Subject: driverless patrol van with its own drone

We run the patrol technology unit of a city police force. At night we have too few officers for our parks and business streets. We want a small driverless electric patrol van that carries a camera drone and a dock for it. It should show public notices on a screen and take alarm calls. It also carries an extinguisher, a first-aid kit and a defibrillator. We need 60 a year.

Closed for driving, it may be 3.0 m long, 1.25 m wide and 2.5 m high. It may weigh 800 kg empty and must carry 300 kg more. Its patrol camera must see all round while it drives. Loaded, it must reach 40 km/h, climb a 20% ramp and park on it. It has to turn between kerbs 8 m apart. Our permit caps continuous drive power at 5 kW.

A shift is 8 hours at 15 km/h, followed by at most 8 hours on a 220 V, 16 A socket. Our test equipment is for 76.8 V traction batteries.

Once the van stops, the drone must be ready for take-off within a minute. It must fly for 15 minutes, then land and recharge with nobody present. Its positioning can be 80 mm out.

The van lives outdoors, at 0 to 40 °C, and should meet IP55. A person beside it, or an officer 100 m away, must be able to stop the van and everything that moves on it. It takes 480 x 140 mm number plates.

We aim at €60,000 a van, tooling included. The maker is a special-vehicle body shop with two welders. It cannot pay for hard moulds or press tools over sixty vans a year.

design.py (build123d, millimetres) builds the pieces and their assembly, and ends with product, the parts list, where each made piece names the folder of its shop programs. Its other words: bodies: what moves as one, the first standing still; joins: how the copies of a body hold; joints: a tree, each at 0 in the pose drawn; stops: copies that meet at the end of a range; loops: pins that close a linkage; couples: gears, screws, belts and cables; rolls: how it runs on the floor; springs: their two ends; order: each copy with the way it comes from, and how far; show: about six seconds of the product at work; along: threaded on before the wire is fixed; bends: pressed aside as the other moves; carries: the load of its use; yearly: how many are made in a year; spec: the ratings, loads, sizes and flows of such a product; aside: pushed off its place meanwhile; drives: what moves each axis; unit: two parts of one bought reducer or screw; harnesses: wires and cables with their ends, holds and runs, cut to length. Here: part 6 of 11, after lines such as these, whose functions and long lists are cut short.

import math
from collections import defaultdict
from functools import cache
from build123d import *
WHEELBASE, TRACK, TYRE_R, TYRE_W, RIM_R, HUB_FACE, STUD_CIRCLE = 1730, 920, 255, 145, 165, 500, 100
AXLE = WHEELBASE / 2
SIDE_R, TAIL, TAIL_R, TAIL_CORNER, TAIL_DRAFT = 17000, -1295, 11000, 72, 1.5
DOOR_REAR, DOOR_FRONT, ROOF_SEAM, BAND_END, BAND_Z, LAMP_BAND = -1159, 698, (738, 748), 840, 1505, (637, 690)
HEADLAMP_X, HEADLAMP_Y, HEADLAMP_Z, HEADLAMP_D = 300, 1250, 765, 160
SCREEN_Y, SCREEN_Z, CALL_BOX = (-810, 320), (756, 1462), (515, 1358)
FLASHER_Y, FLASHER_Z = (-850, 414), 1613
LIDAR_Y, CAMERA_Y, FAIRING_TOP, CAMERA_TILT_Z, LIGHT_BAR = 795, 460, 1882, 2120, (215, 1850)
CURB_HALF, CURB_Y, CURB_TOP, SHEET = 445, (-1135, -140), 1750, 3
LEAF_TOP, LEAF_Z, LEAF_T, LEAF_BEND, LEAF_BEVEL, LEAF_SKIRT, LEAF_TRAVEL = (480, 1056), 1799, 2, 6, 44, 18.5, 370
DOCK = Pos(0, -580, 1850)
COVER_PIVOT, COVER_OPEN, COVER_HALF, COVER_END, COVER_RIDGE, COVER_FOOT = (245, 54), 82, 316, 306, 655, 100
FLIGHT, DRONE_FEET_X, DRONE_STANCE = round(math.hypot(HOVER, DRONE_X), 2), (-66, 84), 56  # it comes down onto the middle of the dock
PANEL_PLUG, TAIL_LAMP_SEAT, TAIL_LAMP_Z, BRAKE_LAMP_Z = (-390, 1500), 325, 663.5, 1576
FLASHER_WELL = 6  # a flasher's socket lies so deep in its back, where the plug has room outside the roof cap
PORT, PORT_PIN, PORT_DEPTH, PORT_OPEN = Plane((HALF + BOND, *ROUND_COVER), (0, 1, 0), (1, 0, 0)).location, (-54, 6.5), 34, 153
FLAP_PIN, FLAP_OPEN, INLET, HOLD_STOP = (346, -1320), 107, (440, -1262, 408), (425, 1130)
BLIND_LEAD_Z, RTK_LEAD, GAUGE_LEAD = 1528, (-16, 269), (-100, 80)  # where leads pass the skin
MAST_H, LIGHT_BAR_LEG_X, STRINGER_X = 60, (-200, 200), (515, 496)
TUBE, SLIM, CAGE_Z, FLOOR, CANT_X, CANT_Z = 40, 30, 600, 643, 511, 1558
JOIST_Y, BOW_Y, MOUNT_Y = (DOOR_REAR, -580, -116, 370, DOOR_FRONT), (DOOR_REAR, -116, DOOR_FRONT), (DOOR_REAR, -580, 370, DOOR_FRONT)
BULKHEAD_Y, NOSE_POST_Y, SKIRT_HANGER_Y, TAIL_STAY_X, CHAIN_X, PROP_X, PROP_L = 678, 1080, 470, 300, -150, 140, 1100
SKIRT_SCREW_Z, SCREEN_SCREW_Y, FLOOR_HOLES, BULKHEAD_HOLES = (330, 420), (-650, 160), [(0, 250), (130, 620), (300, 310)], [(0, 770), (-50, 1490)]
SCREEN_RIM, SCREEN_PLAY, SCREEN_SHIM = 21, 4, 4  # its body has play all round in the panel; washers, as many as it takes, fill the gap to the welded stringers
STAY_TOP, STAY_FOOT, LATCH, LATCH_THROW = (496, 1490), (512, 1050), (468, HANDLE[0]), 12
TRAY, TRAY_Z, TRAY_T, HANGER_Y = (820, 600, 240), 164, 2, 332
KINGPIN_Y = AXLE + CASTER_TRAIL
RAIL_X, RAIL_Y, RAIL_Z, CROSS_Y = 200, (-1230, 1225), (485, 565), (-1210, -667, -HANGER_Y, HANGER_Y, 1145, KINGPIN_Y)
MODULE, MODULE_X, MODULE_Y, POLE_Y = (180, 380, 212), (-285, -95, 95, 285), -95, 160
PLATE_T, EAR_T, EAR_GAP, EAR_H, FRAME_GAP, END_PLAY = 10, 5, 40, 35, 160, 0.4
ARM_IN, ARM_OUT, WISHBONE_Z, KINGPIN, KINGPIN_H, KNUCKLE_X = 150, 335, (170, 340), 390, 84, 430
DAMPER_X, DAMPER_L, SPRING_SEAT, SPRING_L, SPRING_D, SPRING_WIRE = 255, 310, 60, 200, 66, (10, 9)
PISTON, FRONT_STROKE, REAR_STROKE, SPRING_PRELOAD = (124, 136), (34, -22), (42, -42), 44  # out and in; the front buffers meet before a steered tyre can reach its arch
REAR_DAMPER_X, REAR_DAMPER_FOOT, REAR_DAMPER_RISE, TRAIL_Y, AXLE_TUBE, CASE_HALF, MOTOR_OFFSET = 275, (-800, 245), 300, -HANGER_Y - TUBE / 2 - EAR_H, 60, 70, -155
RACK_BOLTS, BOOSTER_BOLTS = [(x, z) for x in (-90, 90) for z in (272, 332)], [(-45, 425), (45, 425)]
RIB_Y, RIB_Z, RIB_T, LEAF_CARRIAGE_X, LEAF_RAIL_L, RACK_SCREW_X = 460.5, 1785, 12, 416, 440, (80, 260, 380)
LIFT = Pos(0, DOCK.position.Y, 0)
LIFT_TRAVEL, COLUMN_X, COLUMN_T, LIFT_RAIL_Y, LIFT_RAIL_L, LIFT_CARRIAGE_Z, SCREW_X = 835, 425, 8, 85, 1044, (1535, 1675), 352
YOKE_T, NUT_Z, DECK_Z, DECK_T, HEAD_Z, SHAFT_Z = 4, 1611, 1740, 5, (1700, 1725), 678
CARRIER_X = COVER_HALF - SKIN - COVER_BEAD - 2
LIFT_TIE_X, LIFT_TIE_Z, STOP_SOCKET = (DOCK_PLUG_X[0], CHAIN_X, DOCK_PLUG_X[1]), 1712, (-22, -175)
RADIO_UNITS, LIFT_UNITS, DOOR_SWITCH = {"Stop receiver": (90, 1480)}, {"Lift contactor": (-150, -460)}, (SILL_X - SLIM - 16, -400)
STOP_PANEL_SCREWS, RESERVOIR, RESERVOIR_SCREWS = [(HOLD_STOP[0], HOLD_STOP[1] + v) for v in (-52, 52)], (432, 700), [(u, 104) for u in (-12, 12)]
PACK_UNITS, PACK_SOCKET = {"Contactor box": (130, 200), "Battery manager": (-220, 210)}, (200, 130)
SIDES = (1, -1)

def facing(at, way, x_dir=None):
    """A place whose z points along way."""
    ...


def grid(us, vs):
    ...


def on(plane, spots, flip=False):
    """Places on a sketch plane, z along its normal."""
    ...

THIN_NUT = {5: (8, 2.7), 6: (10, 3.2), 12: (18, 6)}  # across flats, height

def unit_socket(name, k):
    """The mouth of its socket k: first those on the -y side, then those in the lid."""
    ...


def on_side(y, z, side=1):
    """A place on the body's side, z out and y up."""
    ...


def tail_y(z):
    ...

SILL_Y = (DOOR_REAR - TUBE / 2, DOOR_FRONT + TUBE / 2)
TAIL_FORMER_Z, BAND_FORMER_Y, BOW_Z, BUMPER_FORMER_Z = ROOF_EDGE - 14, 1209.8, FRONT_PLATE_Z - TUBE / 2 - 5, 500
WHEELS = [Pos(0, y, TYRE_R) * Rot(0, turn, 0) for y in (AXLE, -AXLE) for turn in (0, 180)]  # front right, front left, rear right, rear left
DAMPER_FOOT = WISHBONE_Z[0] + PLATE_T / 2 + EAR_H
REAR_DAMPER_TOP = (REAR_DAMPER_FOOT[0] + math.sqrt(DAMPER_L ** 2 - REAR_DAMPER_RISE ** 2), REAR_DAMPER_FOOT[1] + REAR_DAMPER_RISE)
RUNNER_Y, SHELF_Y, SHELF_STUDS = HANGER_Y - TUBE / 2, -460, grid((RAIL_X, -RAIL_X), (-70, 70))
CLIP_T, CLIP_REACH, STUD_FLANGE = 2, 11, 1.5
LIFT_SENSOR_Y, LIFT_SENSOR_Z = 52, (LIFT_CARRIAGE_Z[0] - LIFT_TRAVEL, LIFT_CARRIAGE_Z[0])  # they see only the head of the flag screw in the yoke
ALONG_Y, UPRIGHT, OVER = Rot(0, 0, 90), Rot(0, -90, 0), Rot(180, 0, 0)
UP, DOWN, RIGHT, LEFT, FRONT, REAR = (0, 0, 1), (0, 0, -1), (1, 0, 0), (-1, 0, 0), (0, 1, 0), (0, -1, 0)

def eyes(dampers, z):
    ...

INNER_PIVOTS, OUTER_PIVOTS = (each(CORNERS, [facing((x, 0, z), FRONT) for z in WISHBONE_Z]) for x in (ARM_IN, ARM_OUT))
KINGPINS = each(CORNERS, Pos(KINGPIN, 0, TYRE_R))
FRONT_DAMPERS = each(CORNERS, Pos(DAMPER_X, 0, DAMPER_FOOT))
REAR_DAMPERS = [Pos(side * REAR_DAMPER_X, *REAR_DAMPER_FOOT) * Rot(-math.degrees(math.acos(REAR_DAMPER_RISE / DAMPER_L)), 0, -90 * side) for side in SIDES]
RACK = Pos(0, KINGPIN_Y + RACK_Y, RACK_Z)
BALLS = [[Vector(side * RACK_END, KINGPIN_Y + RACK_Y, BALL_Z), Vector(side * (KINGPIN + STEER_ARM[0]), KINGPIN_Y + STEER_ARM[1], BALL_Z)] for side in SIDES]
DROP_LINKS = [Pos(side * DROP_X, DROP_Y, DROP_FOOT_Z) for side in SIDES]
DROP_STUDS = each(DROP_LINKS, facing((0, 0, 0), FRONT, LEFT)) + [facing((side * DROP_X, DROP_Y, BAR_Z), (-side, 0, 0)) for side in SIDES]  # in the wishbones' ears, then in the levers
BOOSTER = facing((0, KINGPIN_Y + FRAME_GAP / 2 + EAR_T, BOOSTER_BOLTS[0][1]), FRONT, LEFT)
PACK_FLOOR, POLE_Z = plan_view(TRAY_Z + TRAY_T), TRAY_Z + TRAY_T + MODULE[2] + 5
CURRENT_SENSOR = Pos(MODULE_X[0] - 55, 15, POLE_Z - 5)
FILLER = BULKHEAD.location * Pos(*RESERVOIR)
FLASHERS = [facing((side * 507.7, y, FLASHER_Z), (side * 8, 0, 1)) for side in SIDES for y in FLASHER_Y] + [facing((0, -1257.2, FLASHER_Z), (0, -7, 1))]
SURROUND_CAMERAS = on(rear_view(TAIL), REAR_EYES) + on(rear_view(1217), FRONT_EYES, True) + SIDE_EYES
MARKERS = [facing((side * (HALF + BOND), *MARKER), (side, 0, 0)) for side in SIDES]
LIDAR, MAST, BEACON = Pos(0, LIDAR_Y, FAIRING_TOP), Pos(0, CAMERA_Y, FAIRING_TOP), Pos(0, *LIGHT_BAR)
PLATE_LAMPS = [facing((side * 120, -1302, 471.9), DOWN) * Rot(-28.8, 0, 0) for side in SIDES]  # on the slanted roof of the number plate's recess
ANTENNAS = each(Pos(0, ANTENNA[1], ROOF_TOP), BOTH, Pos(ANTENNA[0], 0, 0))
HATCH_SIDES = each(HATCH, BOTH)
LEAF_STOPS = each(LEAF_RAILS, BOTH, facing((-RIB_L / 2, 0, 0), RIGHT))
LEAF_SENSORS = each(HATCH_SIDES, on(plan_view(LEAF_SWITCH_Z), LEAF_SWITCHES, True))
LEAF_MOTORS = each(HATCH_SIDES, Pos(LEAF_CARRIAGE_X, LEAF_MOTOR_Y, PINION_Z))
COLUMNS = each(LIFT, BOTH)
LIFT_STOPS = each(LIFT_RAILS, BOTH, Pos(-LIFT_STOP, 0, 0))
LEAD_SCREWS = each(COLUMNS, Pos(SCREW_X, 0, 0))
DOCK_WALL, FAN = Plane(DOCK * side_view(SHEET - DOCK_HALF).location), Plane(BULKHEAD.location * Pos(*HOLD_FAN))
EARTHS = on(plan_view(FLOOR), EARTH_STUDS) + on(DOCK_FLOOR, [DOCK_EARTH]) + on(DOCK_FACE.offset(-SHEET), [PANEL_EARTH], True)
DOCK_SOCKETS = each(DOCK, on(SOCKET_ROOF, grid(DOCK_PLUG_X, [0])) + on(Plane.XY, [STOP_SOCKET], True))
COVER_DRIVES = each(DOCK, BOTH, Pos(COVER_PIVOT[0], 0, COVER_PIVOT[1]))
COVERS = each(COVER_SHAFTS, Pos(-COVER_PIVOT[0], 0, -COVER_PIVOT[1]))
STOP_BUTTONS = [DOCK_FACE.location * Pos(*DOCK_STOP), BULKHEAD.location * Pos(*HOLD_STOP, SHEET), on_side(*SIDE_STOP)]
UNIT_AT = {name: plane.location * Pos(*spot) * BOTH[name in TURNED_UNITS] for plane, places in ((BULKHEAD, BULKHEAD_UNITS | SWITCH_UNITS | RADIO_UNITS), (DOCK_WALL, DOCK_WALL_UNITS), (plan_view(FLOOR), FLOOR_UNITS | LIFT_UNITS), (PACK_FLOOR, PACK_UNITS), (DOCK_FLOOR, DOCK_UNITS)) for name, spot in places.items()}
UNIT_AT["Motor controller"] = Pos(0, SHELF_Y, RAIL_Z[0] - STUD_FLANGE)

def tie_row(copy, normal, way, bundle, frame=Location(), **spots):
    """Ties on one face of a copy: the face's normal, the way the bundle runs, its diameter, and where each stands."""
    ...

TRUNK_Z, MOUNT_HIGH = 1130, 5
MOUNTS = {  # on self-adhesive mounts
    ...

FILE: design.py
    **tie_row("Roof bow-2", DOWN, RIGHT, 10, **{f"b{k}": (x, BOW_Y[1], CANT_Z) for k, x in enumerate((-380, -140, 100, 330))}),
    **tie_row("Roof bow-1", DOWN, RIGHT, 6, rear_bow=(-330, BOW_Y[0], CANT_Z)),
    **tie_row("Tail former-1", UP, RIGHT, 4, tail0=(-340, -1205, TAIL_FORMER_Z + SHEET), tail1=(-80, -1205, TAIL_FORMER_Z + SHEET)),
    **tie_row("Roof prop-2", RIGHT, FRONT, 13, prop0=(TUBE / 2 - PROP_X, 590, 1625), prop1=(TUBE / 2 - PROP_X, 330, 1625)),
    **{name: tie for k, x in enumerate(MODULE_X) for name, tie in tie_row(f"Battery module-{k + 1}", FRONT, RIGHT, 6, **{f"p{k}": (x + (40 if k == 0 else -40), MODULE_Y + MODULE[1] / 2, 310)}).items()},
    **tie_row("Dock tub-1", UP, RIGHT, 16, DOCK, **{f"d{k}": (x, -90, SHEET) for k, x in enumerate((-170, -40, 60, 170))}),
    **tie_row("Cover carrier-1", LEFT, UP, 6, COVERS[0], g0=(CARRIER_X, 0, 190), g1=(CARRIER_X, 0, 472)),
    **tie_row("Battery module-1", UP, FRONT, 12, **{f"minus{k}": (MODULE_X[0] - 55, y, POLE_Z - 5) for k, y in enumerate((-120, 45))}),
    **tie_row("Floor-1", UP, FRONT, 6, charge=(400, 400, FLOOR)), **tie_row("Curb side-1", LEFT, FRONT, 7, leaf_ends=(CURB_HALF - SHEET, -290, 1620)),
    **tie_row("Battery module-1", FRONT, UP, 5, sense=(MODULE_X[0] - 70, MODULE_Y + MODULE[1] / 2, 320)), **tie_row("Bulkhead-1", FRONT, LEFT, 8, feed0=(250, BULKHEAD_Y + SHEET, 670)),
    **tie_row("Roof bow-3", FRONT, RIGHT, 6, right_eye=(340, BOW_Y[2] + TUBE / 2, 1578)),
    **tie_row("Roof bow-3", FRONT, LEFT, 6, **{f"left_eye{k}": (-x, BOW_Y[2] + TUBE / 2, 1578) for k, x in enumerate((220, 340))}),
    **tie_row("Frame rail-1", UP, FRONT, 6, rail=(RAIL_X, -470, RAIL_Z[1])),
}
CLIP_SIZES = {7: "Hose clip", 10: "Cable clip", 20: "Phase clip", 27: "Traction clip"}
CLIPS = {  # under the van: P-clips, bolted to studs that are welded on the frame
    **tie_row("Frame rail-1", DOWN, FRONT, 27, hv0=(RAIL_X - 18, 40, RAIL_Z[0])), **tie_row("Frame rail-1", DOWN, FRONT, 20, hv1=(RAIL_X - 18, -120, RAIL_Z[0])),
    **tie_row("Crossmember-3", DOWN, FRONT, 20, hv2=(80, CROSS_Y[2], RAIL_Z[0])),
    **tie_row("Crossmember-2", DOWN, REAR, 20, phases=(-29, CROSS_Y[1], RAIL_Z[0])), **tie_row("Crossmember-2", DOWN, REAR, 7, resolver=(-86, CROSS_Y[1], RAIL_Z[0])),
    **tie_row("Frame rail-1", RIGHT, FRONT, 10, **{f"ac{k}": (RAIL_X + TUBE / 2, y, 505) for k, y in enumerate((-1060, -800, -450, -160, 120))}),
    **tie_row("Crossmember-6", UP, FRONT, 10, s0=(100, CROSS_Y[5], RAIL_Z[1])), **tie_row("Frame rail-1", LEFT, FRONT, 7, s2=(RAIL_X - TUBE / 2, 0, 550)),
    **tie_row("Crossmember-4", UP, FRONT, 7, s1=(150, CROSS_Y[3], RAIL_Z[1]), s4=(110, CROSS_Y[3], RAIL_Z[1])), **tie_row("Crossmember-3", UP, FRONT, 7, s3=(150, CROSS_Y[2], RAIL_Z[1])),
}
TIES = {  # round a tube, or through two holes
    **tie_row("Lift platform-1", REAR, UP, 7, LIFT, **{name: (x, -302, LIFT_TIE_Z) for name, x in zip(("lift_mains", "lift_stop", "lift_data"), LIFT_TIE_X)}),
    **tie_row("Brow beam-1", LEFT, FRONT, 13, brow0=(-TUBE / 2, 860, 1578), brow1=(-TUBE / 2, 1030, 1578)),
    **tie_row("Nose beam-1", RIGHT, FRONT, 8, feed1=(TUBE / 2, 900, CAGE_Z + TUBE / 2)),
    **tie_row("Upright-2", REAR, UP, 4, u0=(CHAIN_X, SILL_Y[0], 860), u1=(CHAIN_X, SILL_Y[0], 1170), u2=(CHAIN_X, SILL_Y[0], 1480)),
    **tie_row("Upright-2", LEFT, UP, 7, m4=(CHAIN_X - TUBE / 2, DOOR_REAR, 820), m5=(CHAIN_X - TUBE / 2, DOOR_REAR, 1050), m6=(CHAIN_X - TUBE / 2, DOOR_REAR, 1280)),
    **tie_row("Upright-2", FRONT, UP, 7, hang_mains=(CHAIN_X - 13, DOOR_REAR + TUBE / 2, 1330), hang_stop=(CHAIN_X, DOOR_REAR + TUBE / 2, 1320), hang_data=(CHAIN_X + 13, DOOR_REAR + TUBE / 2, 1310)),
}
for k, (hand, side) in enumerate(zip(("right", "left"), SIDES)):  # the brake lines
    CLIPS.update(tie_row(f"Frame rail-{k + 1}", (side, 0, 0), (0, -side, 0), 7, **{f"{hand}{n}": (side * (RAIL_X + TUBE / 2), y, 550) for n, y in enumerate((-480, -190, 90, 400, 700, 995))}))
    CLIPS.update(tie_row(f"Frame rail-{k + 1}", DOWN, RIGHT, 7, **{f"{hand}_hose": (side * RAIL_X, 1025, RAIL_Z[0])}))
TIE_MOUNTS = [at for _, at, _ in MOUNTS.values()]
CLIP_STUDS = [at * Pos(0, bundle / 2 + CLIP_REACH, STUD_FLANGE) for _, at, bundle in CLIPS.values()]
SHELF_SEATS = on(Plane(UNIT_AT["Motor controller"]), SHELF_STUDS, True)


def clips(size):
    return {name: at * Pos(0, 0, STUD_FLANGE) for name, (_, at, bundle) in CLIPS.items() if bundle == size}


# Entries of the product sheet

def made(folder, material, finish, **more):
    return {"folder": folder, "material": material, "finish": finish, **more}


def bought(name, material, finish, grams, **more):
    return {"bought": name, "material": material, "finish": finish, "grams": grams, **more}


def copies(piece, first, last):
    return [f"{piece}-{k}" for k in range(first, last + 1)]


def joined(how, firsts, *seconds):
    return [[first, second, how] for first in ([firsts] if isinstance(firsts, str) else firsts) for second in seconds]


def put(way, travel, *names):
    return {"put": list(names), "from": way, "travel": travel}


def lead(names, *moves):
    return {"put": names, "path": list(moves)}


def gunned(*beads):
    return {"put": list(beads), "in_place": "poured"}


def clip_steps():
    """Studs, clips and nuts, one face of the frame at a time."""
    faces = defaultdict(dict)
    for k, (name, (copy, at, _)) in enumerate(CLIPS.items(), 1):
        faces[copy, tuple(round(v) for v in Plane(at).z_dir)][k] = hold(name)["by"]
    for (copy, way), here in faces.items():
        for names in ([f"Weld stud-{k}" for k in here], list(here.values()), [f"Lock nut M6-{k}" for k in here]):
            yield lead(names, (0, 0, -60), (0, 300, 0)) if (copy, way) == ("Crossmember-3", DOWN) else put(way, 20, *names)  # the pivot beam lies under that one


def leaf_stop_steps(leaf):
    for k in range(4 * leaf + 1, 4 * leaf + 5):
        inward = Plane(LEAF_STOPS[k - 1]).z_dir
        yield {"group": f"leaf stop {k}", "steps": [{"put": [f"Stop plate-{k}"]}, put(inward, 15, f"Rubber stop-{k}")]}
        yield put(DOWN, 80, f"@leaf stop {k}")
        yield lead(copies("Button screw M4x12, thread lock", 2 * k - 1, 2 * k), inward * -14, (0, 0, -100))


def liner_steps(k, hand):
    """The liner takes its fingers, and on the left its guides, on the bench; then it is lowered into the open cover and screwed to the arms."""
    out = -Plane(COVERS[k]).x_dir
    steps = [{"put": [f"Cover liner-{k + 1}"]}, put(out, 20, *copies("Propeller bumper", 2 * k + 1, 2 * k + 2)), put(-out, 15, *copies("Shell screw", 4 * k + 9, 4 * k + 12))]
    if hand == "left":
        steps += [put(out, 80, *copies("Cover guide", 1, 2)), *[put(Plane(TAPPING_SCREWS[n - 1]).z_dir, 15, *copies("Shell screw", n, n + 1)) for n in (17, 19)]]
    return [{"group": f"{hand} liner", "steps": steps}, put(out, 340, f"@{hand} liner"), put(out, 15, *copies("Cap screw M3x8", 4 * k + 27, 4 * k + 30))]


def behind_bevel_box(inward, name):
    """From the middle of the hold, over a bevel box and down to the foot of its column."""
    return lead([name], Vector(inward) * 30, (0, 0, 120), Vector(inward) * 250)


def lift_stop_steps(*blocks):
    for k in blocks:
        seat = Plane(LIFT_STOPS[k - 1])
        yield {"group": f"lift stop {k}", "steps": [{"put": [f"Stop block-{k}"]}, put(seat.x_dir, 15, f"Rubber stop-{k + 8}")]}
        yield behind_bevel_box(seat.z_dir, f"@lift stop {k}") if k % 2 else put(seat.z_dir, 40, f"@lift stop {k}")
        yield put(-seat.z_dir, 30, *copies("Cap screw M5x20", 2 * k + 10, 2 * k + 11))


def joint(name, kind, on_body, moves, place, span=None, **more):
    """A joint along the z of its place."""
    return {"name": name, "type": kind, "on": on_body, "moves": moves, "at": place.position, "axis": Plane(place).z_dir, **({"range": span} if span else {}), **more}


def pin_loop(first, second, place):
    return {"between": [first, second], "at": place.position, "axis": Plane(place).z_dir}


def ball_loop(first, second, place):
    return {**pin_loop(first, second, place), "type": "ball"}


def drive(name, fixed, moving, rated, peak, speed, **more):
    return {"joint": name, "by": [fixed, moving], "rated": rated, "peak": peak, "speed": speed, **more}


def swing(pivot, foot, top, length):
    """Degrees that an arm turns about pivot, toward top, until the damper from foot to top has this length."""
    a, b = math.dist(pivot, foot), math.dist(pivot, top)
    return round(math.degrees(math.acos((a * a + b * b - DAMPER_L ** 2) / (2 * a * b)) - math.acos((a * a + b * b - length ** 2) / (2 * a * b))), 2)


HANDS = ("right", "left")
FRONT_SWING = [swing((ARM_IN, WISHBONE_Z[0]), (DAMPER_X, DAMPER_FOOT), (DAMPER_X, DAMPER_FOOT + DAMPER_L), DAMPER_L + stroke) for stroke in FRONT_STROKE]
REAR_SWING = [swing((TRAIL_Y, TYRE_R), REAR_DAMPER_FOOT, REAR_DAMPER_TOP, DAMPER_L + stroke) for stroke in REAR_STROKE]
LANDED = {"flight": -FLIGHT}
DOCK_SHUT = {**LANDED, "right cover": -COVER_OPEN, "left cover": -COVER_OPEN}
STOWED = {**DOCK_SHUT, "lift": -LIFT_TRAVEL}


def side_joints(k, hand):
    """The joints that each side has."""
    return [
        joint(f"{hand} suspension", "hinge", "chassis", f"{hand} lower wishbone", INNER_PIVOTS[2 * k] * OVER, FRONT_SWING),
        joint(f"{hand} upper wishbone", "hinge", "chassis", f"{hand} upper wishbone", INNER_PIVOTS[2 * k + 1]),
        joint(f"{hand} upright", "hinge", f"{hand} lower wishbone", f"{hand} upright", OUTER_PIVOTS[2 * k]),
        joint(f"{hand} steering", "hinge", f"{hand} upright", f"{hand} knuckle", KINGPINS[k]),
        joint(f"{hand} tie rod", "ball", "rack", f"{hand} tie rod", Pos(BALLS[k][0])),
        joint(f"{hand} drop link", "ball", f"{hand} bar lever", f"{hand} drop link", Pos(DROP_STUDS[k + 2].position)),
        joint(f"front {hand} wheel", "hinge", f"{hand} knuckle", f"front {hand} wheel", facing((SIDES[k] * TRACK / 2, AXLE, TYRE_R), LEFT)),
        joint(f"rear {hand} wheel", "hinge", "rear axle", f"rear {hand} wheel", facing((SIDES[k] * TRACK / 2, -AXLE, TYRE_R), LEFT)),
        joint(f"{hand} front damper", "hinge", f"{hand} lower wishbone", f"{hand} front damper", eyes(FRONT_DAMPERS, 0)[k]),
        joint(f"{hand} rear damper", "ball", "rear axle", f"{hand} rear damper", REAR_DAMPERS[k]),
        *[joint(f"{hand} {end} damper rod", "slide", f"{hand} {end} damper", f"{hand} {end} damper rod", at[k] * Pos(0, 0, PISTON[1])) for end, at in (("front", FRONT_DAMPERS), ("rear", REAR_DAMPERS))],
        joint(f"{hand} leaf", "slide", "chassis", f"{hand} leaf", HATCH_SIDES[k] * facing((LEAF_CARRIAGE_X, 0, RIB_Z), RIGHT), [-LEAF_TRAVEL, 0], after=STOWED),
        joint(f"{hand} leaf pinion", "hinge", "chassis", f"{hand} leaf pinion", LEAF_MOTORS[k] * facing((0, 0, 0), FRONT)),
        joint(f"{hand} lead screw", "hinge", "chassis", f"{hand} lead screw", LEAD_SCREWS[k] * Pos(0, 0, HEAD_Z[1] - 4)),
        joint(f"{hand} cover", "hinge", "lift", f"{hand} cover", COVER_DRIVES[k] * facing((0, 0, 0), FRONT), [-COVER_OPEN, 0], after=LANDED),
    ]


def side_loops(k, hand):
    return [pin_loop(f"{hand} upper wishbone", f"{hand} upright", OUTER_PIVOTS[2 * k + 1]),
            ball_loop(f"{hand} tie rod", f"{hand} knuckle", Pos(BALLS[k][1])),
            ball_loop(f"{hand} drop link", f"{hand} upper wishbone", DROP_LINKS[k]),
            pin_loop(f"{hand} front damper rod", "chassis", eyes(FRONT_DAMPERS, DAMPER_L)[k]),
            ball_loop(f"{hand} rear damper rod", "chassis", eyes(REAR_DAMPERS, DAMPER_L)[k])]


def side_stops(k, hand):
    return [*[{"joint": f"{hand} suspension", "at": end, "between": [f"Front damper rod-{k + 1}", f"Front damper-{k + 1}"]} for end in FRONT_SWING],
            *[{"joint": f"{hand} leaf", "at": end, "between": [f"Rubber stop-{4 * k + n}", f"Leaf carriage-{2 * k + 1}"]} for end, n in ((-LEAF_TRAVEL, 2), (0, 1))]]


def rotors(turns):
    return {f"rotor {k + 1}": 360 * turns * hand for k, hand in enumerate((1, 1, -1, -1))}

# Rails: 76.8 V from the pack, each branch behind its own fuse: motor controller 100 A slow (70 A, 35 mm2), charger 50 A (38 A, 16 mm2), converter 30 A (20 A, 10 mm2), inverter 20 A (16 A, 6 mm2).
#   24 V, 50 A, from the converter, and from the auxiliary battery by the master switch, through the fuse box to every unit. Only the vehicle controller is always fed: it works the box's two relays,
#   one for drives, computers, sensors and fan and one for screen, player and light bar, and sleeps when the van is parked.
#   220 V, 5 A, from the inverter to the dock, whose supply makes its own 24 V, 30 A, for the dock's fuse block: cooler 15 A, coil 15 A, motion board 5 A, computer 3 A.
#   14.8 V, 20 A (48 A for seconds), from the drone's battery, which the receiver under its belly charges. The speed controller passes it on: to the flight controller by two pairs, to the gimbal by a third.
# Inverter and charger are earthed to the floor, and the dock's switch box to its tub and service panel, each on its own stud.
# Charger: on the battery manager's CAN, by "Charge control"; its PLUGGED wire wakes the vehicle controller, which closes the contactors and bars driving.
# Traction motor, its resolver and parking brake: motor controller, by "Phases" and "Resolver". Steering and brake units: their own drivers, on CAN, by "Body".
# Leaf motors and their Hall encoders, lift switches: motion board 1, by "Body". Lift motor: its own driver, on that board's CAN and enable. Leaf switches, latch, lamps, beacon and siren: vehicle controller, by "Body".
# Cover motors and encoders, wind and rain gauges, cooler with its fans: motion board 2, and the covers' limit switches: dock computer, by "Dock". Rotors: speed controller, and gimbal: flight controller, by "Drone".
# Five stops reach the safety relay's four inputs, each on two channels: the hold's button in series with the right side's, the dock's (by a third lead in its underside), the call box's latching alarm button, which anyone on the van's left can press,
#   and the officers' radio stop. Any of them opens all six contacts: the motor supply of board 1 (leaves), that of board 2 (covers), both coils of the lift's twin contactor,
#   and both stop inputs of the vehicle controller, which opens the pack's contactors, so that the parking brake drops, and has the brake unit apply the wheel brakes.
# Each coil of the lift's contactor is fed through one channel of the door's safety switch: with the side door open the lift has no power. The relay doesn't reset unless the mirror contacts have closed.
# Switches and gauges hang on a 0.5 A fuse of their own on each motion board.
# Pack current: a Hall sensor on the minus lead, read by the battery manager, by "Pack current".

def end(copy, by, at, out, frame=Location(), row=None, **more):
    place = Plane(frame * facing(at, out, row))
    return {"on": copy, "by": by, "at": place.origin, "out": place.z_dir, "row": place.x_dir, **more}


def plug(unit, k, by, **more):
    return end(f"{unit}-1", by, (0, 0, 0), UP, UNIT_AT[unit] * unit_socket(unit, k), keyed=f"key {k + 1}", **more)


def tail_of(copy, place, depth=0, by="lead", **more):
    """The wires that a unit comes with, or its plug, in its back."""
    return end(copy, by, (0, 0, -depth), DOWN, place, **more)


def board_ends(k, *refs):
    return {ref: {"board": f"Motion board-{k}", "ref": ref, "keyed": "label"} for ref in refs}


def spot(frame, *at):
    return (frame * Pos(*at)).position


def hold(name):
    if name in CLIPS:
        _, at, bundle = CLIPS[name]
        return {"by": f"{CLIP_SIZES[bundle]}-{list(clips(bundle)).index(name) + 1}", "at": spot(at, 0, 0, STUD_FLANGE + CLIP_T + bundle / 2), "along": Plane(at).x_dir}
    copy, at, bundle = MOUNTS.get(name) or TIES[name]
    return {"tie": f"Tie mount-{list(MOUNTS).index(name) + 1}" if name in MOUNTS else copy, "at": spot(at, 0, 0, bundle / 2 + MOUNT_HIGH * (name in MOUNTS)), "along": Plane(at).x_dir}


def straight(row, first, last):
    """A run from tie to tie along one row of them."""
    names = [f"{row}{k}" for k in range(min(first, last), max(first, last) + 1)][::1 if last > first else -1]
    return [names[0]] + [step for a, b in zip(names, names[1:]) for step in (math.ceil((hold(a)["at"] - hold(b)["at"]).length) + 1, b)]


def sheathed(links):
    """The wires of each link as the cores of one thin-wall cable, of the FLR11Y kind."""
    def cable(size, cores):
        area = size.split()[0]
        return f"{len(cores)}x{area} thin-wall PUR cable", round(CORE_D[area] * LAY[len(cores)] + 2 * SHEATH, 1)

    return [(a, b, cable(size, cores) if isinstance(size, str) else size, cores) for a, b, size, cores in links]


def harness(name, ends, runs, links, breakouts=(), cover=None, **more):
    """links: from, to, a wire size or a cable (kind, diameter), and its cores (net, colour, amps). Each plug's pins are taken in turn, unless a cable's core ends in the pin that it shares at its first end."""
    pins, wires, cables = defaultdict(int), [], []

    def pin(at):
        pins[at] += 1
        return str(pins[at])

    for a, b, size, cores in links:
        if isinstance(size, str):
            wires += [[net, f"{a}.{pin(a)}", f"{b}.{pin(b)}", f"{size} {colour}", amps] for net, colour, amps in cores]
        else:
            cables.append({"kind": size[0], "d": size[1], "from": a, "to": b, **({"cores": [[net, shared[0] if shared else pin(a), pin(b), colour, amps] for net, colour, amps, *shared in cores]} if cores else {"amps": 0.3})})
    holds = {step: hold(step) for run in runs for step in run if isinstance(step, str) and step in {**MOUNTS, **TIES, **CLIPS}}
    holds.update({key: {"at": at, "along": way} for key, at, way in breakouts})
    return {"name": name, "ends": ends, "holds": holds, "runs": [{"via": run, "cover": cover} if cover else run for run in runs], "wires": wires, "cables": cables, **more}


def lead_between(name, first, second, way, size, cores=None, **more):
    return harness(name, {"a": first, "b": second}, [["a", *way, "b"]], [("a", "b", size, cores)], **more)


def earth(name, k, out, unit, way, **more):
    """From a unit's earth terminal to stud k."""
    return lead_between(name, unit, end(f"Clinch stud M5-{k + 1}", "ring M5", (0, 0, THIN_NUT[5][1]), out, EARTHS[k], UP), way, "2.5 mm2", [("PE", "green-yellow", 0)], **more)


def power(net, amps, back="GND"):
    return [(net, "red", amps), (back, "black", amps)]


def traction(amps, net="HV"):
    return [(f"{net}+", "orange", amps), ("HV-", "orange", amps)]


def mains(amps, mark=""):
    return [(f"L{mark}", "brown", amps), (f"N{mark}", "blue", amps), ("PE", "green-yellow", 0)]


def signals(*nets, amps=0.05):
    return [(net, "black" if net.endswith("GND") else colour, amps) for net, colour in zip(nets, ("yellow", "green", "white", "grey", "violet", "brown", "blue", "pink"))]


def stop_loops(name):
    """At a button, contact A lies between pins 1 and 3, and contact B between 2 and 4."""
    return signals(*[f"{name}_STOP_{channel}_{way}" for way, channel in grid(("OUT", "IN"), "AB")])


def motor_cores(k):
    return [(f"{k}_OUT1", "red", 1.2), (f"{k}_OUT2", "blue", 1.2), *signals("+5V", "GND", f"{k}_HALL1", f"{k}_HALL2")]


THIN, LIGHT, HEAVY, MAIN = "0.34 mm2", "0.75 mm2", "1.5 mm2", "35 mm2 silicone"
CORE_D, LAY, SHEATH = {"0.14": 1, "0.25": 1.2, "0.34": 1.3, "0.75": 1.8, "1.5": 2.3, "2.0": 2.6}, {2: 2, 3: 2.15, 4: 2.4, 5: 2.7, 6: 3}, 0.45  # a core by its area; a lay of cores, in cores across
LAN, PAIR, QUAD, MAINS_FLEX, BRAKE_HOSE = ("Cat6", 5.5), ("2x0.34 screened cable", 3.8), ("4x0.34 screened cable", 5.7), ("3x1.5 black robot cable", 7.1), ("braided PTFE brake hose", 6.5)
CHASSIS_CAN = ("DRIVE_CANH", "DRIVE_CANL")
SOCKET_X, PACK_Z, TERMINAL_BOX = TRAY[0] / 2 + 20, TRAY_Z + PACK_SOCKET[1], (-AXLE + MOTOR_OFFSET + 40, TYRE_R + 82)
MASTER_CYLINDER = [(22, KINGPIN_Y + y, BOOSTER_BOLTS[0][1] - 10) for y in (180, 210)]
FUSE_BOX, CONTACTORS = UNIT_AT["Fuse box"], UNIT_AT["Contactor box"]

PACK_WIRING = [
    *[lead_between(f"Pack {pole}", end(f"Battery module-{k + 1}", "ring M6", (MODULE_X[k], MODULE_Y + y, POLE_Z), out, row=UP), end("Contactor box-1", "ferrule", (x, 0, 110), UP, CONTACTORS),
                   way, MAIN, [(f"PACK_{pole.upper()}", "orange", 70)], after="Pole screw-1")
      for pole, k, y, out, x, way in (("minus", 0, -POLE_Y, (-1, 2, 0), -90, [145, "minus0", 168, "minus1", 510, (-150, 200, 370)]), ("plus", 3, POLE_Y, FRONT, 80, [210]))],
    lead_between("Pack outlet", end("Contactor box-1", "ferrule", (120, -20, 80), RIGHT, CONTACTORS, pitch=14), end("Pack socket-1", "lead", (SOCKET_X - 34, 180, PACK_Z), LEFT), [160], MAIN, traction(70), after="Pole screw-1"),
    lead_between("Pack branch", end("Contactor box-1", "ferrule", (120, 14, 80), RIGHT, CONTACTORS, pitch=9), end("Pack socket-1", "lead", (SOCKET_X - 34, 214, PACK_Z), LEFT), [160], "16 mm2 silicone", traction(38, "CHARGER"), after="Pole screw-1"),
    harness("Pack auxiliaries", {"fuses": end("Contactor box-1", "ferrule", (120, -28, 45), RIGHT, CONTACTORS, pitch=8), "socket": end("Pack socket-1", "lead", (SOCKET_X - 34, 155, PACK_Z), LEFT, row=UP)},
            [["fuses", 175, "socket"]], [("fuses", "socket", "10 mm2 silicone", traction(20, "CONVERTER")), ("fuses", "socket", "6 mm2 flex", traction(16, "INVERTER"))], after="Pole screw-1"),
    harness("Cell monitors", {"manager": plug("Battery manager", 0, "Micro-Fit 2x8"), **{f"module{k}": end(f"Battery module-{k + 1}", "JST XH 4", (x, MODULE_Y + MODULE[1] / 2, 350), FRONT) for k, x in enumerate(MODULE_X)}},
            [["manager", 100, "riser", 75, "p0", 70, "module0"], ["riser", 90, *straight("p", 1, 3), 70, "module3"], ["p1", 70, "module1"], ["p2", 70, "module2"]],
            sheathed([("manager", f"module{k}", "0.25 mm2", signals(f"CELLS{k}_A", f"CELLS{k}_B", f"NTC{k}", "GND")) for k in range(4)]), [("riser", (-200, 112, 260), UP)], after="Pole screw-1"),
    lead_between("Pack current", end("Current sensor-1", "lead", (-15, 10, 12), FRONT, CURRENT_SENSOR), end("Battery manager-1", "Micro-Fit 2x2", (-60, 0, 35), UP, UNIT_AT["Battery manager"]),
                 [160, (MODULE_X[0] - 72, 108, 385), "sense", 190], ("4x0.25 screened cable", 4.4), signals("SENSOR_5V", "CURRENT_HIGH", "CURRENT_LOW", "GND"), after="Pole screw-1"),
    harness("Pack control", {"manager": end("Battery manager-1", "Micro-Fit 2x4", (60, 0, 35), UP, UNIT_AT["Battery manager"]), "coils": end("Contactor box-1", "Micro-Fit 2x2", (-120, 0, 80), LEFT, CONTACTORS),
                             "socket": end("Pack socket-1", "lead", (SOCKET_X - 34, 242, PACK_Z), LEFT)},
            [["manager", 90, "fork", 100, "coils"], ["fork", 535, (10, 270, 240), (260, 270, 260), "socket"]],
            sheathed([("manager", "coils", THIN, signals("COIL_PLUS", "COIL_MINUS", "PRECHARGE", "GND", amps=0.5)), ("manager", "socket", THIN, signals(*CHASSIS_CAN, "CONTACTOR_24V", "GND", amps=1))]),
            [("fork", (-90, 210, 245), RIGHT)], "sleeve", after="Pole screw-1"),
]

CHASSIS_WIRING = [
    harness("Traction supply", {"pack": end("Pack socket-1", "heavy-duty 8", (SOCKET_X, 184, PACK_Z), RIGHT, exit=UP, amps=175, mm2=35), "controller": plug("Motor controller", 2, "ferrule", pitch=14),
                                "converter": plug("Converter", 0, "SB50"), "inverter": plug("Mains inverter", 0, "SB50"), "charger": plug("Charger", 1, "SB50")},
            [["pack", 475, (400, 184, 450), (260, 170, 465), *straight("hv", 0, 1), 250, "hv2", 435, (40, -540, 410), (29, -625, 450), "controller"], ["hv0", 390, (90, 220, 480), "riser"],
             ["riser", 270, (-8, 250, 650), (-60, 275, 700), "hv_left", 190, "converter"], ["hv_left", 160, "inverter"], ["riser", 250, (8, 250, 650), (50, 280, 700), "hv_right", 155, "charger"]],
            [("pack", "controller", MAIN, traction(70)), ("pack", "converter", "10 mm2 silicone", traction(20, "CONVERTER")), ("pack", "inverter", "6 mm2 flex", traction(16, "INVERTER")), ("pack", "charger", "16 mm2 silicone", traction(38, "CHARGER"))],
            [("riser", (*FLOOR_HOLES[0], 580), UP)], "orange braid", after="Defibrillator-1"),
    lead_between("Phases", plug("Motor controller", 1, "ferrule", pitch=14), end("Traction stator-1", "lead", (248, *TERMINAL_BOX), FRONT), [115, "phases", 495, (110, -800, 460), (230, -890, 380)],
                 "25 mm2 flex", [(phase, "orange", 70) for phase in "UVW"], cover="orange braid", after="Wheel nut-1"),
    lead_between("Resolver", plug("Motor controller", 0, "Deutsch 8"), end("Traction stator-1", "lead", (205, *TERMINAL_BOX), FRONT), [93, "resolver", 510, (40, -830, 460), (180, -900, 380)],
                 ("8x0.34 screened robot cable", 7), signals("REF+", "REF-", "SIN+", "SIN-", "COS+", "COS-") + power("PARKING_BRAKE", 1), after="Wheel nut-1"),
    *[line for k, (hand, side) in enumerate(zip(HANDS, SIDES)) for ports in [[end("Brake unit-1", "fitting", (side * x, y, z), (side, 0, 0)) for x, y, z in MASTER_CYLINDER]] for line in (
        lead_between(f"Front {hand} brake line", ports[0], end(f"Caliper-{k + 1}", "fitting", (KNUCKLE_X + PLATE_T, 123, 0), LEFT, WHEELS[k]), [205, f"{hand}_hose", 425, (side * 265, 1015, 420), (side * 270, 985, 290)], BRAKE_HOSE, after="Wheel nut-1"),
        lead_between(f"Rear {hand} brake line", ports[1], end(f"Caliper-{k + 3}", "fitting", (KNUCKLE_X + PLATE_T, 123, 0), LEFT, WHEELS[k + 2]),
                     [365, (side * 228, 1090, 470), f"{hand}5", 322, (side * 232, KINGPIN_Y, 598), *straight(hand, 4, 0), 555, (side * 245, -580, 480), (side * 265, -640, 330), (side * 340, -730, 262)], BRAKE_HOSE, after="Wheel nut-1"))],
    lead_between("Brake fluid feed", end("Fluid reservoir-1", "fitting", (0, 0, 40), DOWN, FILLER), end("Brake unit-1", "fitting", (0, 52, 105), FRONT, BOOSTER),
                 [290, (RESERVOIR[0], 700, RESERVOIR[1]), (385, 745, 685), "feed0", 355, "feed1", 265, (30, 1020, 585)], ("EPDM brake fluid hose 8x5", 8), after="Defibrillator-1"),
    lead_between("Charging lead", end("Charge inlet-1", "lead", (INLET[0], INLET[1] + 20, INLET[2] + 25), UP), plug("Charger", 0, "M12 power 5"),
                 [370, (380, -1215, 530), *straight("ac", 0, 4), 465, (*FLOOR_HOLES[2], 600), (*FLOOR_HOLES[2], 660), (345, 310, 710)], ("3x2.5 + 2x0.5 cable", 9.6), mains(15, "_IN") + [("PILOT", "white 0.5 mm2", 0.05), ("PROXIMITY", "grey 0.5 mm2", 0.05)]),
    lead_between("Charge control", plug("Charger", 2, "Deutsch 4"), plug("Vehicle controller", 5, "Deutsch 4"), [390, "charge", 350], QUAD, signals(*CHASSIS_CAN, "PLUGGED", "GND"), after="Defibrillator-1"),
    earth("Inverter earth", 0, LEFT, end("Mains inverter-1", "ferrule", (-140, 0, 14), LEFT, UNIT_AT["Mains inverter"]), [100], after="Defibrillator-1"),
    earth("Charger earth", 1, RIGHT, end("Charger-1", "ferrule", (125, 0, 14), RIGHT, UNIT_AT["Charger"]), [100], after="Defibrillator-1"),
    lead_between("Converter lead", end("Converter-1", "SB50", (-20, 70, 30), FRONT, UNIT_AT["Converter"]), end("Fuse box-1", "SB50", (60, 50, 25), FRONT, FUSE_BOX), [185], "16 mm2 flex", power("+24V", 50)),
    lead_between("Auxiliary battery lead", plug("Auxiliary battery", 0, "SB50"), end("Master switch-1", "ferrule", (30, 10, 28), RIGHT, UNIT_AT["Master switch"], pitch=12), [95], "16 mm2 flex", power("BATTERY_24V", 30)),
    lead_between("Master switch lead", end("Master switch-1", "ferrule", (-30, 10, 28), LEFT, UNIT_AT["Master switch"], pitch=12), end("Fuse box-1", "SB50", (-60, 50, 25), FRONT, FUSE_BOX), [135], "16 mm2 flex", power("+24V", 30)),
]

BODY_ENDS = {
    **{f"fuses{k}": plug("Fuse box", k, "Deutsch 12") for k in range(3)}, **{f"control{k}": plug("Vehicle controller", k, by) for k, by in enumerate(("Deutsch 12", "Deutsch 12", "Deutsch 12", "Deutsch 6", "Deutsch 4", None, "Deutsch 12", "Deutsch 4")) if by},
    **{f"plate{k}": end(f"Plate lamp-{k + 1}", "lead", spot(at, 0, 0, -11) + (0, 3.5, 0), FRONT) for k, at in enumerate(PLATE_LAMPS)},
    "safety0": plug("Safety relay", 0, "Deutsch 12"), "safety1": plug("Safety relay", 2, "Deutsch 12"), "dock_stop": end("Dock socket-2", "M12 8", (0, 0, 0), UP, DOCK_SOCKETS[3], after="@dock"),
    "safety2": plug("Safety relay", 1, "Deutsch 12"), "radio": plug("Stop receiver", 0, "Deutsch 6"), "alarm": end("Call box-1", "Deutsch 4", (0, -55, -25), DOWN, on_side(*CALL_BOX, -1)),
    "contactor": plug("Lift contactor", 0, "Deutsch 8"), "guard": end("Door switch-1", "lead", (DOOR_SWITCH[0], DOOR_SWITCH[1] + 26, FLOOR + 30), FRONT),
    "computer5": plug("Driving computer", 5, "SMA"), "computer6": plug("Driving computer", 6, "Deutsch 8"), "router6": plug("Router", 6, "SMA"), "fan": end("Hold fan-1", "lead", (-30, -60, 25), REAR, FAN.location),
    **{name: end(f"Roof antenna-{k + 1}", "lead", (-39, 0, 10), LEFT, ANTENNAS[k]) for k, name in enumerate(("satellite", "mobile"))},
    **{f"switch{k + 2}": end(f"Proximity switch-{k + 3}", "lead", (0, 0, 8), UP, at) for k, at in enumerate(LEAF_SENSORS)},
    **{f"computer{k}": plug("Driving computer", k, by) for k, by in enumerate(("Deutsch 4", "Deutsch 12", "RJ45", "RJ45", "RJ45"))},
    **{f"router{k}": plug("Router", k, "RJ45" if k else "Micro-Fit 2x1") for k in range(6)}, **{f"player{k}": plug("Screen player", k, by) for k, by in enumerate(("Micro-Fit 2x1", "RJ45", "HDMI"))},
    **board_ends(1, "J1", "J2", "J3", "J4", "J5", "J6", "J7", "J8"), "stop": end("Stop base-2", "screw", (0, 0, -40), DOWN, STOP_BUTTONS[1], pitch=4.5),
    "side_stop": end("Stop base-3", "screw", (0, 0, -40), DOWN, STOP_BUTTONS[2], pitch=4.5, after="Panel nut M22-8"),
    "steering": end("Rack housing-1", "Deutsch 6", (-30, -21, 94), UP, RACK), "brakes": end("Brake unit-1", "Deutsch 4", (-35, 45, 35), FRONT, BOOSTER),
    "traction": plug("Motor controller", 3, "Deutsch 8"), "port": tail_of("Port flange-1", PORT, PORT_DEPTH, "M12 5"), "pack": end("Pack socket-1", "M12 4", (SOCKET_X, 242, PACK_Z), RIGHT, exit=UP),
    "screen": end("Screen-1", "Deutsch 2", (-475, SCREEN_Y[1] - SCREEN_RIM, 1060), FRONT), "video": end("Screen-1", "HDMI", (-475, SCREEN_Y[1] - SCREEN_RIM, 1180), FRONT), "intercom": end("Call box-1", "RJ45", (0, 0, -25), DOWN, on_side(*CALL_BOX, -1)),
    "lift": end("Lift motor-1", "Deutsch 6", (0, 42, SHAFT_Z + 25), FRONT, LIFT), "latch": end("Latch body-1", "lead", (LATCH[0], LATCH[1] - 26, FLOOR + 25), REAR),
    **{f"switch{k}": end(f"Proximity switch-{k + 1}", "lead", (COLUMN_X + COLUMN_T + 8, LIFT_SENSOR_Y, z), RIGHT, COLUMNS[1]) for k, z in enumerate(LIFT_SENSOR_Z)},
    **{f"leaf{k}": tail_of(f"Leaf motor-{k + 1}", at * Pos(0, -16.5), 102) for k, at in enumerate(LEAF_MOTORS)},
    **{f"headlamp{k}": end(f"Headlamp-{k + 1}", "Superseal 2", (side * HEADLAMP_X, HEADLAMP_Y - 90, HEADLAMP_Z), REAR) for k, side in enumerate(SIDES)},
    **{f"marker{k}": tail_of(f"Side marker-{k + 1}", at, 18) for k, at in enumerate(MARKERS)}, **{f"flasher{k}": tail_of(f"Flasher-{k + 1}", at, -FLASHER_WELL, "JST XH 4", fitted_in_place=True) for k, at in enumerate(FLASHERS)},
    **{f"lamp{k}": end(f"Tail lamp-{k + 1}", "lead", (side * TAIL_LAMP_SEAT, TAIL + 22, TAIL_LAMP_Z), FRONT) for k, side in enumerate(SIDES)},
    "high_lamp": end("Brake lamp-1", "lead", (-100, tail_y(BRAKE_LAMP_Z) + 15, BRAKE_LAMP_Z), FRONT), "beacon": tail_of("Light bar-1", BEACON, 76, "Superseal 4", fitted_in_place=True),
    **{f"eye{k}": tail_of(f"Surround camera-{k + 1}", at, 16) for k, at in enumerate(SURROUND_CAMERAS)},
    "lidar": tail_of("Lidar-1", LIDAR, 0, "M17 12", keyed="code 2"), "camera": tail_of("Camera base-1", MAST, -MAST_H, "M17 12"), "blind": end("Blind spot lidar-1", "lead", (0, 1184, BLIND_LEAD_Z), REAR),
    "dock": end("Network socket-1", "RJ45", (0, 0, 56), UP, DOCK_SOCKETS[1], drawn="Data plug-1", after="@dock"),
}
BODY_RUNS = [
    # The trunk on the bulkhead, and its branches to the units above and below it
    straight("t", 0, 5),
    ["t1", 220, "computer0"], ["t2", 320, "computer1"], ["t1", 195, "computer2"], ["t0", 305, "computer3"], ["t1", 250, "computer4"], ["t0", 330, "fuses0"], ["t2", 220, "fuses1"], ["t1", 245, "fuses2"],
    ["t2", 285, "router0"], ["t4", 265, (80, 655, 1170), "router1"], ["t4", 200, "router2"], ["t3", 220, "router3"], ["t3", 240, "router4"], ["t3", 265, "router5"], ["t4", 270, "player0"], ["t5", 220, "player1"], ["t5", 240, "player2"],
    ["t3", 460, "control0"], ["t4", 275, "control1"], ["t4", 230, "control2"], ["t4", 195, "control3"], ["t4", 170, "control4"], ["t5", 315, "control6"], ["t4", 315, "control7"],
    ["drop", 220, "safety0"], ["drop", 295, "safety1"], ["drop", 250, "safety2"], ["up", 290, "radio"], ["left_up", 190, "alarm"], ["up", 400, "computer5"], ["up", 350, "computer6"], ["up", 260, "router6"], ["t4", 360, "fan"],
    ["t2", 265, (-60, 640, 1120), "board"], ["board", 180, "J1"], ["board", 175, "J2"], ["board", 120, "J3"], ["board", 110, "J4"], ["board", 115, "J5"], ["board", 115, "J6"], ["board", 180, "J7"], ["board", 185, "J8"],
    ["t0", 225, "side", 200, "screen"], ["side", 190, "video"],
    # Roof and brow
    ["t2", 210, (-85, 655, 1150), "up", 395, (-105, 655, 1540), *straight("prop", 0, 1), 335, (-30, 225, 1595), (0, LIGHT_BAR[0], 1635), (0, LIGHT_BAR[0], 1690), "beacon"], ["prop0", 395, (-30, 470, 1680), (0, CAMERA_Y, 1820), "camera"],
    ["prop0", 335, (-60, 500, 1640), (60, 480, 1668), "satellite"], ["prop0", 230, (-75, 520, 1635), (-60, 485, 1660), "mobile"], ["prop0", 580, (-25, 480, 1680), (0, 640, 1735), (0, 780, 1770), "lidar"],
    ["up", 455, (-50, 625, 1430), (-54, BULKHEAD_Y, 1490), *straight("brow", 0, 1), 210, (-30, 1105, 1545), "blind"], ["brow1", 250, "eye2"], ["brow1", 220, "eye3"], ["brow1", 220, (-30, 1105, 1584), "eye4"], ["brow1", 245, (-28, 1105, 1572), "eye5"],
    ["up", 465, (-35, 640, 1440), (-40, BULKHEAD_Y, 1485), (0, 715, 1460), "halt", 560, (380, 760, 1250), "stop"], ["halt", 500, (380, 800, 1310), "side_stop"],
    # Nose and chassis
    ["t2", 245, (-85, 660, 1105), "down", 440, (-20, 630, 810), (8, BULKHEAD_Y, 770), (60, 720, 740), *straight("n", 0, 1), 345, "right_house", 295, "headlamp0"], ["n1", 220, "marker0"],
    ["down", 435, (-30, 635, 810), (-8, BULKHEAD_Y, 770), (-60, 720, 740), *straight("n", 2, 3), 345, "left_house", 295, "headlamp1"], ["n3", 220, "marker1"],
    ["t3", 445, (170, 650, 1000), "drop", 200, (*FLOOR_HOLES[1], 650), "under", 290, "steering"], ["under", 275, "s0", 180, "brakes"], ["under", 305, "s4", 355, "s2", 346, "s3", 380, (140, -600, 560), "traction"], ["traction", 262, (130, -590, 570), (180, -530, 580), "rail", 330, "port"],
    ["under", 305, "s1", 595, (230, 242, 582), (440, 242, 520), "pack"],
    # Along the left cant rail
    ["t0", 220, "left_up", 330, *straight("c", 0, 6), 305, "rear_bow", 410, (-140, -1125, 1490), "hang_data", 830, (-126, -1010, 1180), "lift_data", 240, "dock"],
    ["rear_bow", 365, (-165, -1110, 1470), "hang_stop", 830, (CHAIN_X, -1010, 1180), "lift_stop", 265, (-135, -860, 1762), (-70, -785, 1760), "dock_stop"], ["left_up", 260, (-420, 570, 1400), "intercom"],
    ["c0", 191, (-460, 440, 1570), (-468, FLASHER_Y[1], 1612), "flasher3"], ["c4", 280, "switch1"], ["c5", 196, (-459, -820, 1560), (-463, FLASHER_Y[0], 1610), "flasher2"], ["c6", 230, (-440, -1020, 1540), "leaf1"],
    ["c6", 385, (-459, -1080, 1555), (-458, -1135, 1612), *straight("tail", 0, 1), 126, "flasher4"], ["c2", 165, *straight("b", 0, 3), 225, (400, -200, 1570), "leaf0"],
    ["b3", 275, (420, -170, 1545), "leaf_ends", 155, "switch2"], ["leaf_ends", 175, "switch3"], ["c5", 345, (-425, -860, 1545), "switch4"], ["c5", 325, (-422, -835, 1542), "switch5"],
    ["b3", 270, (450, -75, 1560), (462, -55, 1610), *straight("e", 0, 1), 106, "flasher1"], ["b3", 290, (450, -155, 1545), (460, -180, 1610), *straight("e", 2, 4), 116, "flasher0"],
    # Along the floor
    ["t0", 230, "left_down", 400, *straight("f", 0, 6), 175, *straight("r", 0, 2), 235, "lamp0"], ["r0", 230, "lamp1"], ["r1", 430, (40, -1215, 660), "plate0"], ["r1", 370, (-60, -1215, 660), "plate1"],
    ["r1", 230, "eye0"], ["r1", 250, "eye1"], ["f4", 200, "switch0"],
    ["halt", 290, "right_eye"], ["right_eye", 245, "eye6"], ["right_eye", 280, "eye7"], ["brow0", 350, (-90, 900, 1578), (-130, 760, 1578), *straight("left_eye", 0, 1)], ["left_eye1", 245, "eye8"], ["left_eye1", 280, "eye9"],
    ["r0", 400, (-230, -1185, 700), *straight("u", 0, 2), 145, "high_lamp"], ["f3", 180,  *straight("x", 0, 3), 150, "latch"], ["x1", 245, (-35, -335, 660), (0, -420, 695), "lift"], ["x0", 335, "contactor"], ["x3", 128, "guard"],
]
BODY_LINKS = [
    ("fuses0", "control0", HEAVY, power("CONTROL_24V", 6)), ("fuses0", "J1", LIGHT, power("+24V_IN", 3)), ("fuses0", "router0", LIGHT, power("ROUTER_24V", 1)), ("fuses0", "player0", LIGHT, power("PLAYER_24V", 2.5)),
    ("fuses0", "steering", "2.0 mm2", power("STEERING_24V", 8)), ("fuses0", "brakes", HEAVY, power("BRAKE_24V", 5)),
    ("fuses1", "beacon", HEAVY, power("BEACON_24V", 4)), ("fuses1", "lidar", LIGHT, power("LIDAR_24V", 0.5)), ("fuses1", "blind", LIGHT, power("BLIND_24V", 0.3)), ("fuses1", "camera", LIGHT, power("CAMERA_24V", 1.5)),
    ("fuses2", "computer0", HEAVY, power("COMPUTER_24V", 5)), ("fuses2", "screen", HEAVY, power("SCREEN_24V", 7.5)), ("fuses2", "contactor", HEAVY, power("LIFT_24V", 7)), ("fuses2", "steering", "2.0 mm2", power("STEERING_24V", 8)),
    ("control0", "computer0", PAIR, signals("MAIN_CANH", "MAIN_CANL")), ("control0", "J7", ("3x0.34 screened cable", 4.5), signals("CANH", "CANL", "GND")),
    ("fuses2", "safety0", LIGHT, power("SAFETY_24V", 0.55)), ("safety0", "stop", THIN, stop_loops("HOLD")[:2]), ("stop", "side_stop", THIN, signals("HOLD_STOP_A_ON", "HOLD_STOP_B_ON")), ("side_stop", "safety0", THIN, stop_loops("HOLD")[2:]), ("safety0", "control0", THIN, stop_loops("DRIVE")),
    ("fuses1", "radio", LIGHT, power("RADIO_24V", 0.1)), ("safety2", "radio", THIN, stop_loops("RADIO")), ("safety2", "alarm", THIN, stop_loops("ALARM")), ("contactor", "lift", HEAVY, power("LIFT_SWITCHED", 7)),
    ("safety1", "guard", THIN, power("GUARD_24V", 0.35) + signals("LIFT_A", "LIFT_B", amps=0.15)), ("guard", "contactor", THIN, signals("LIFT_COIL_A", "LIFT_COIL_B", amps=0.15)), ("safety2", "contactor", THIN, signals("MIRROR_OUT", "MIRROR_IN")),
    ("safety1", "dock_stop", ("8x0.34 robot cable", 6.5), stop_loops("DOCK") + [(net, colour, 1.2) for net, colour in zip(("COVER_FEED", "COVER_VM") * 2, ("red", "violet", "pink", "blue"))]),
    ("control7", "fuses1", THIN, signals("DRIVE_RELAY", "SCREEN_RELAY", amps=0.2)), ("control7", "beacon", THIN, signals("BEACON", "SIREN")), ("fuses2", "fan", LIGHT, power("FAN_24V", 0.4)),
    *[("control6", f"switch{k + 2}", THIN, signals("SENSOR_24V", "GND", f"{hand}_{state}")) for k, (hand, state) in enumerate(grid(("RIGHT", "LEFT"), ("SHUT", "OPEN")))],
    ("computer5", "satellite", ("coax", 2.8), None), ("router6", "mobile", ("coax", 2.8), None),
    ("J2", "safety0", LIGHT, [("+24V", "red", 3), ("VM", "violet", 3)]), ("J8", "lift", QUAD, signals("CANH", "CANL", "GND", "VM")),
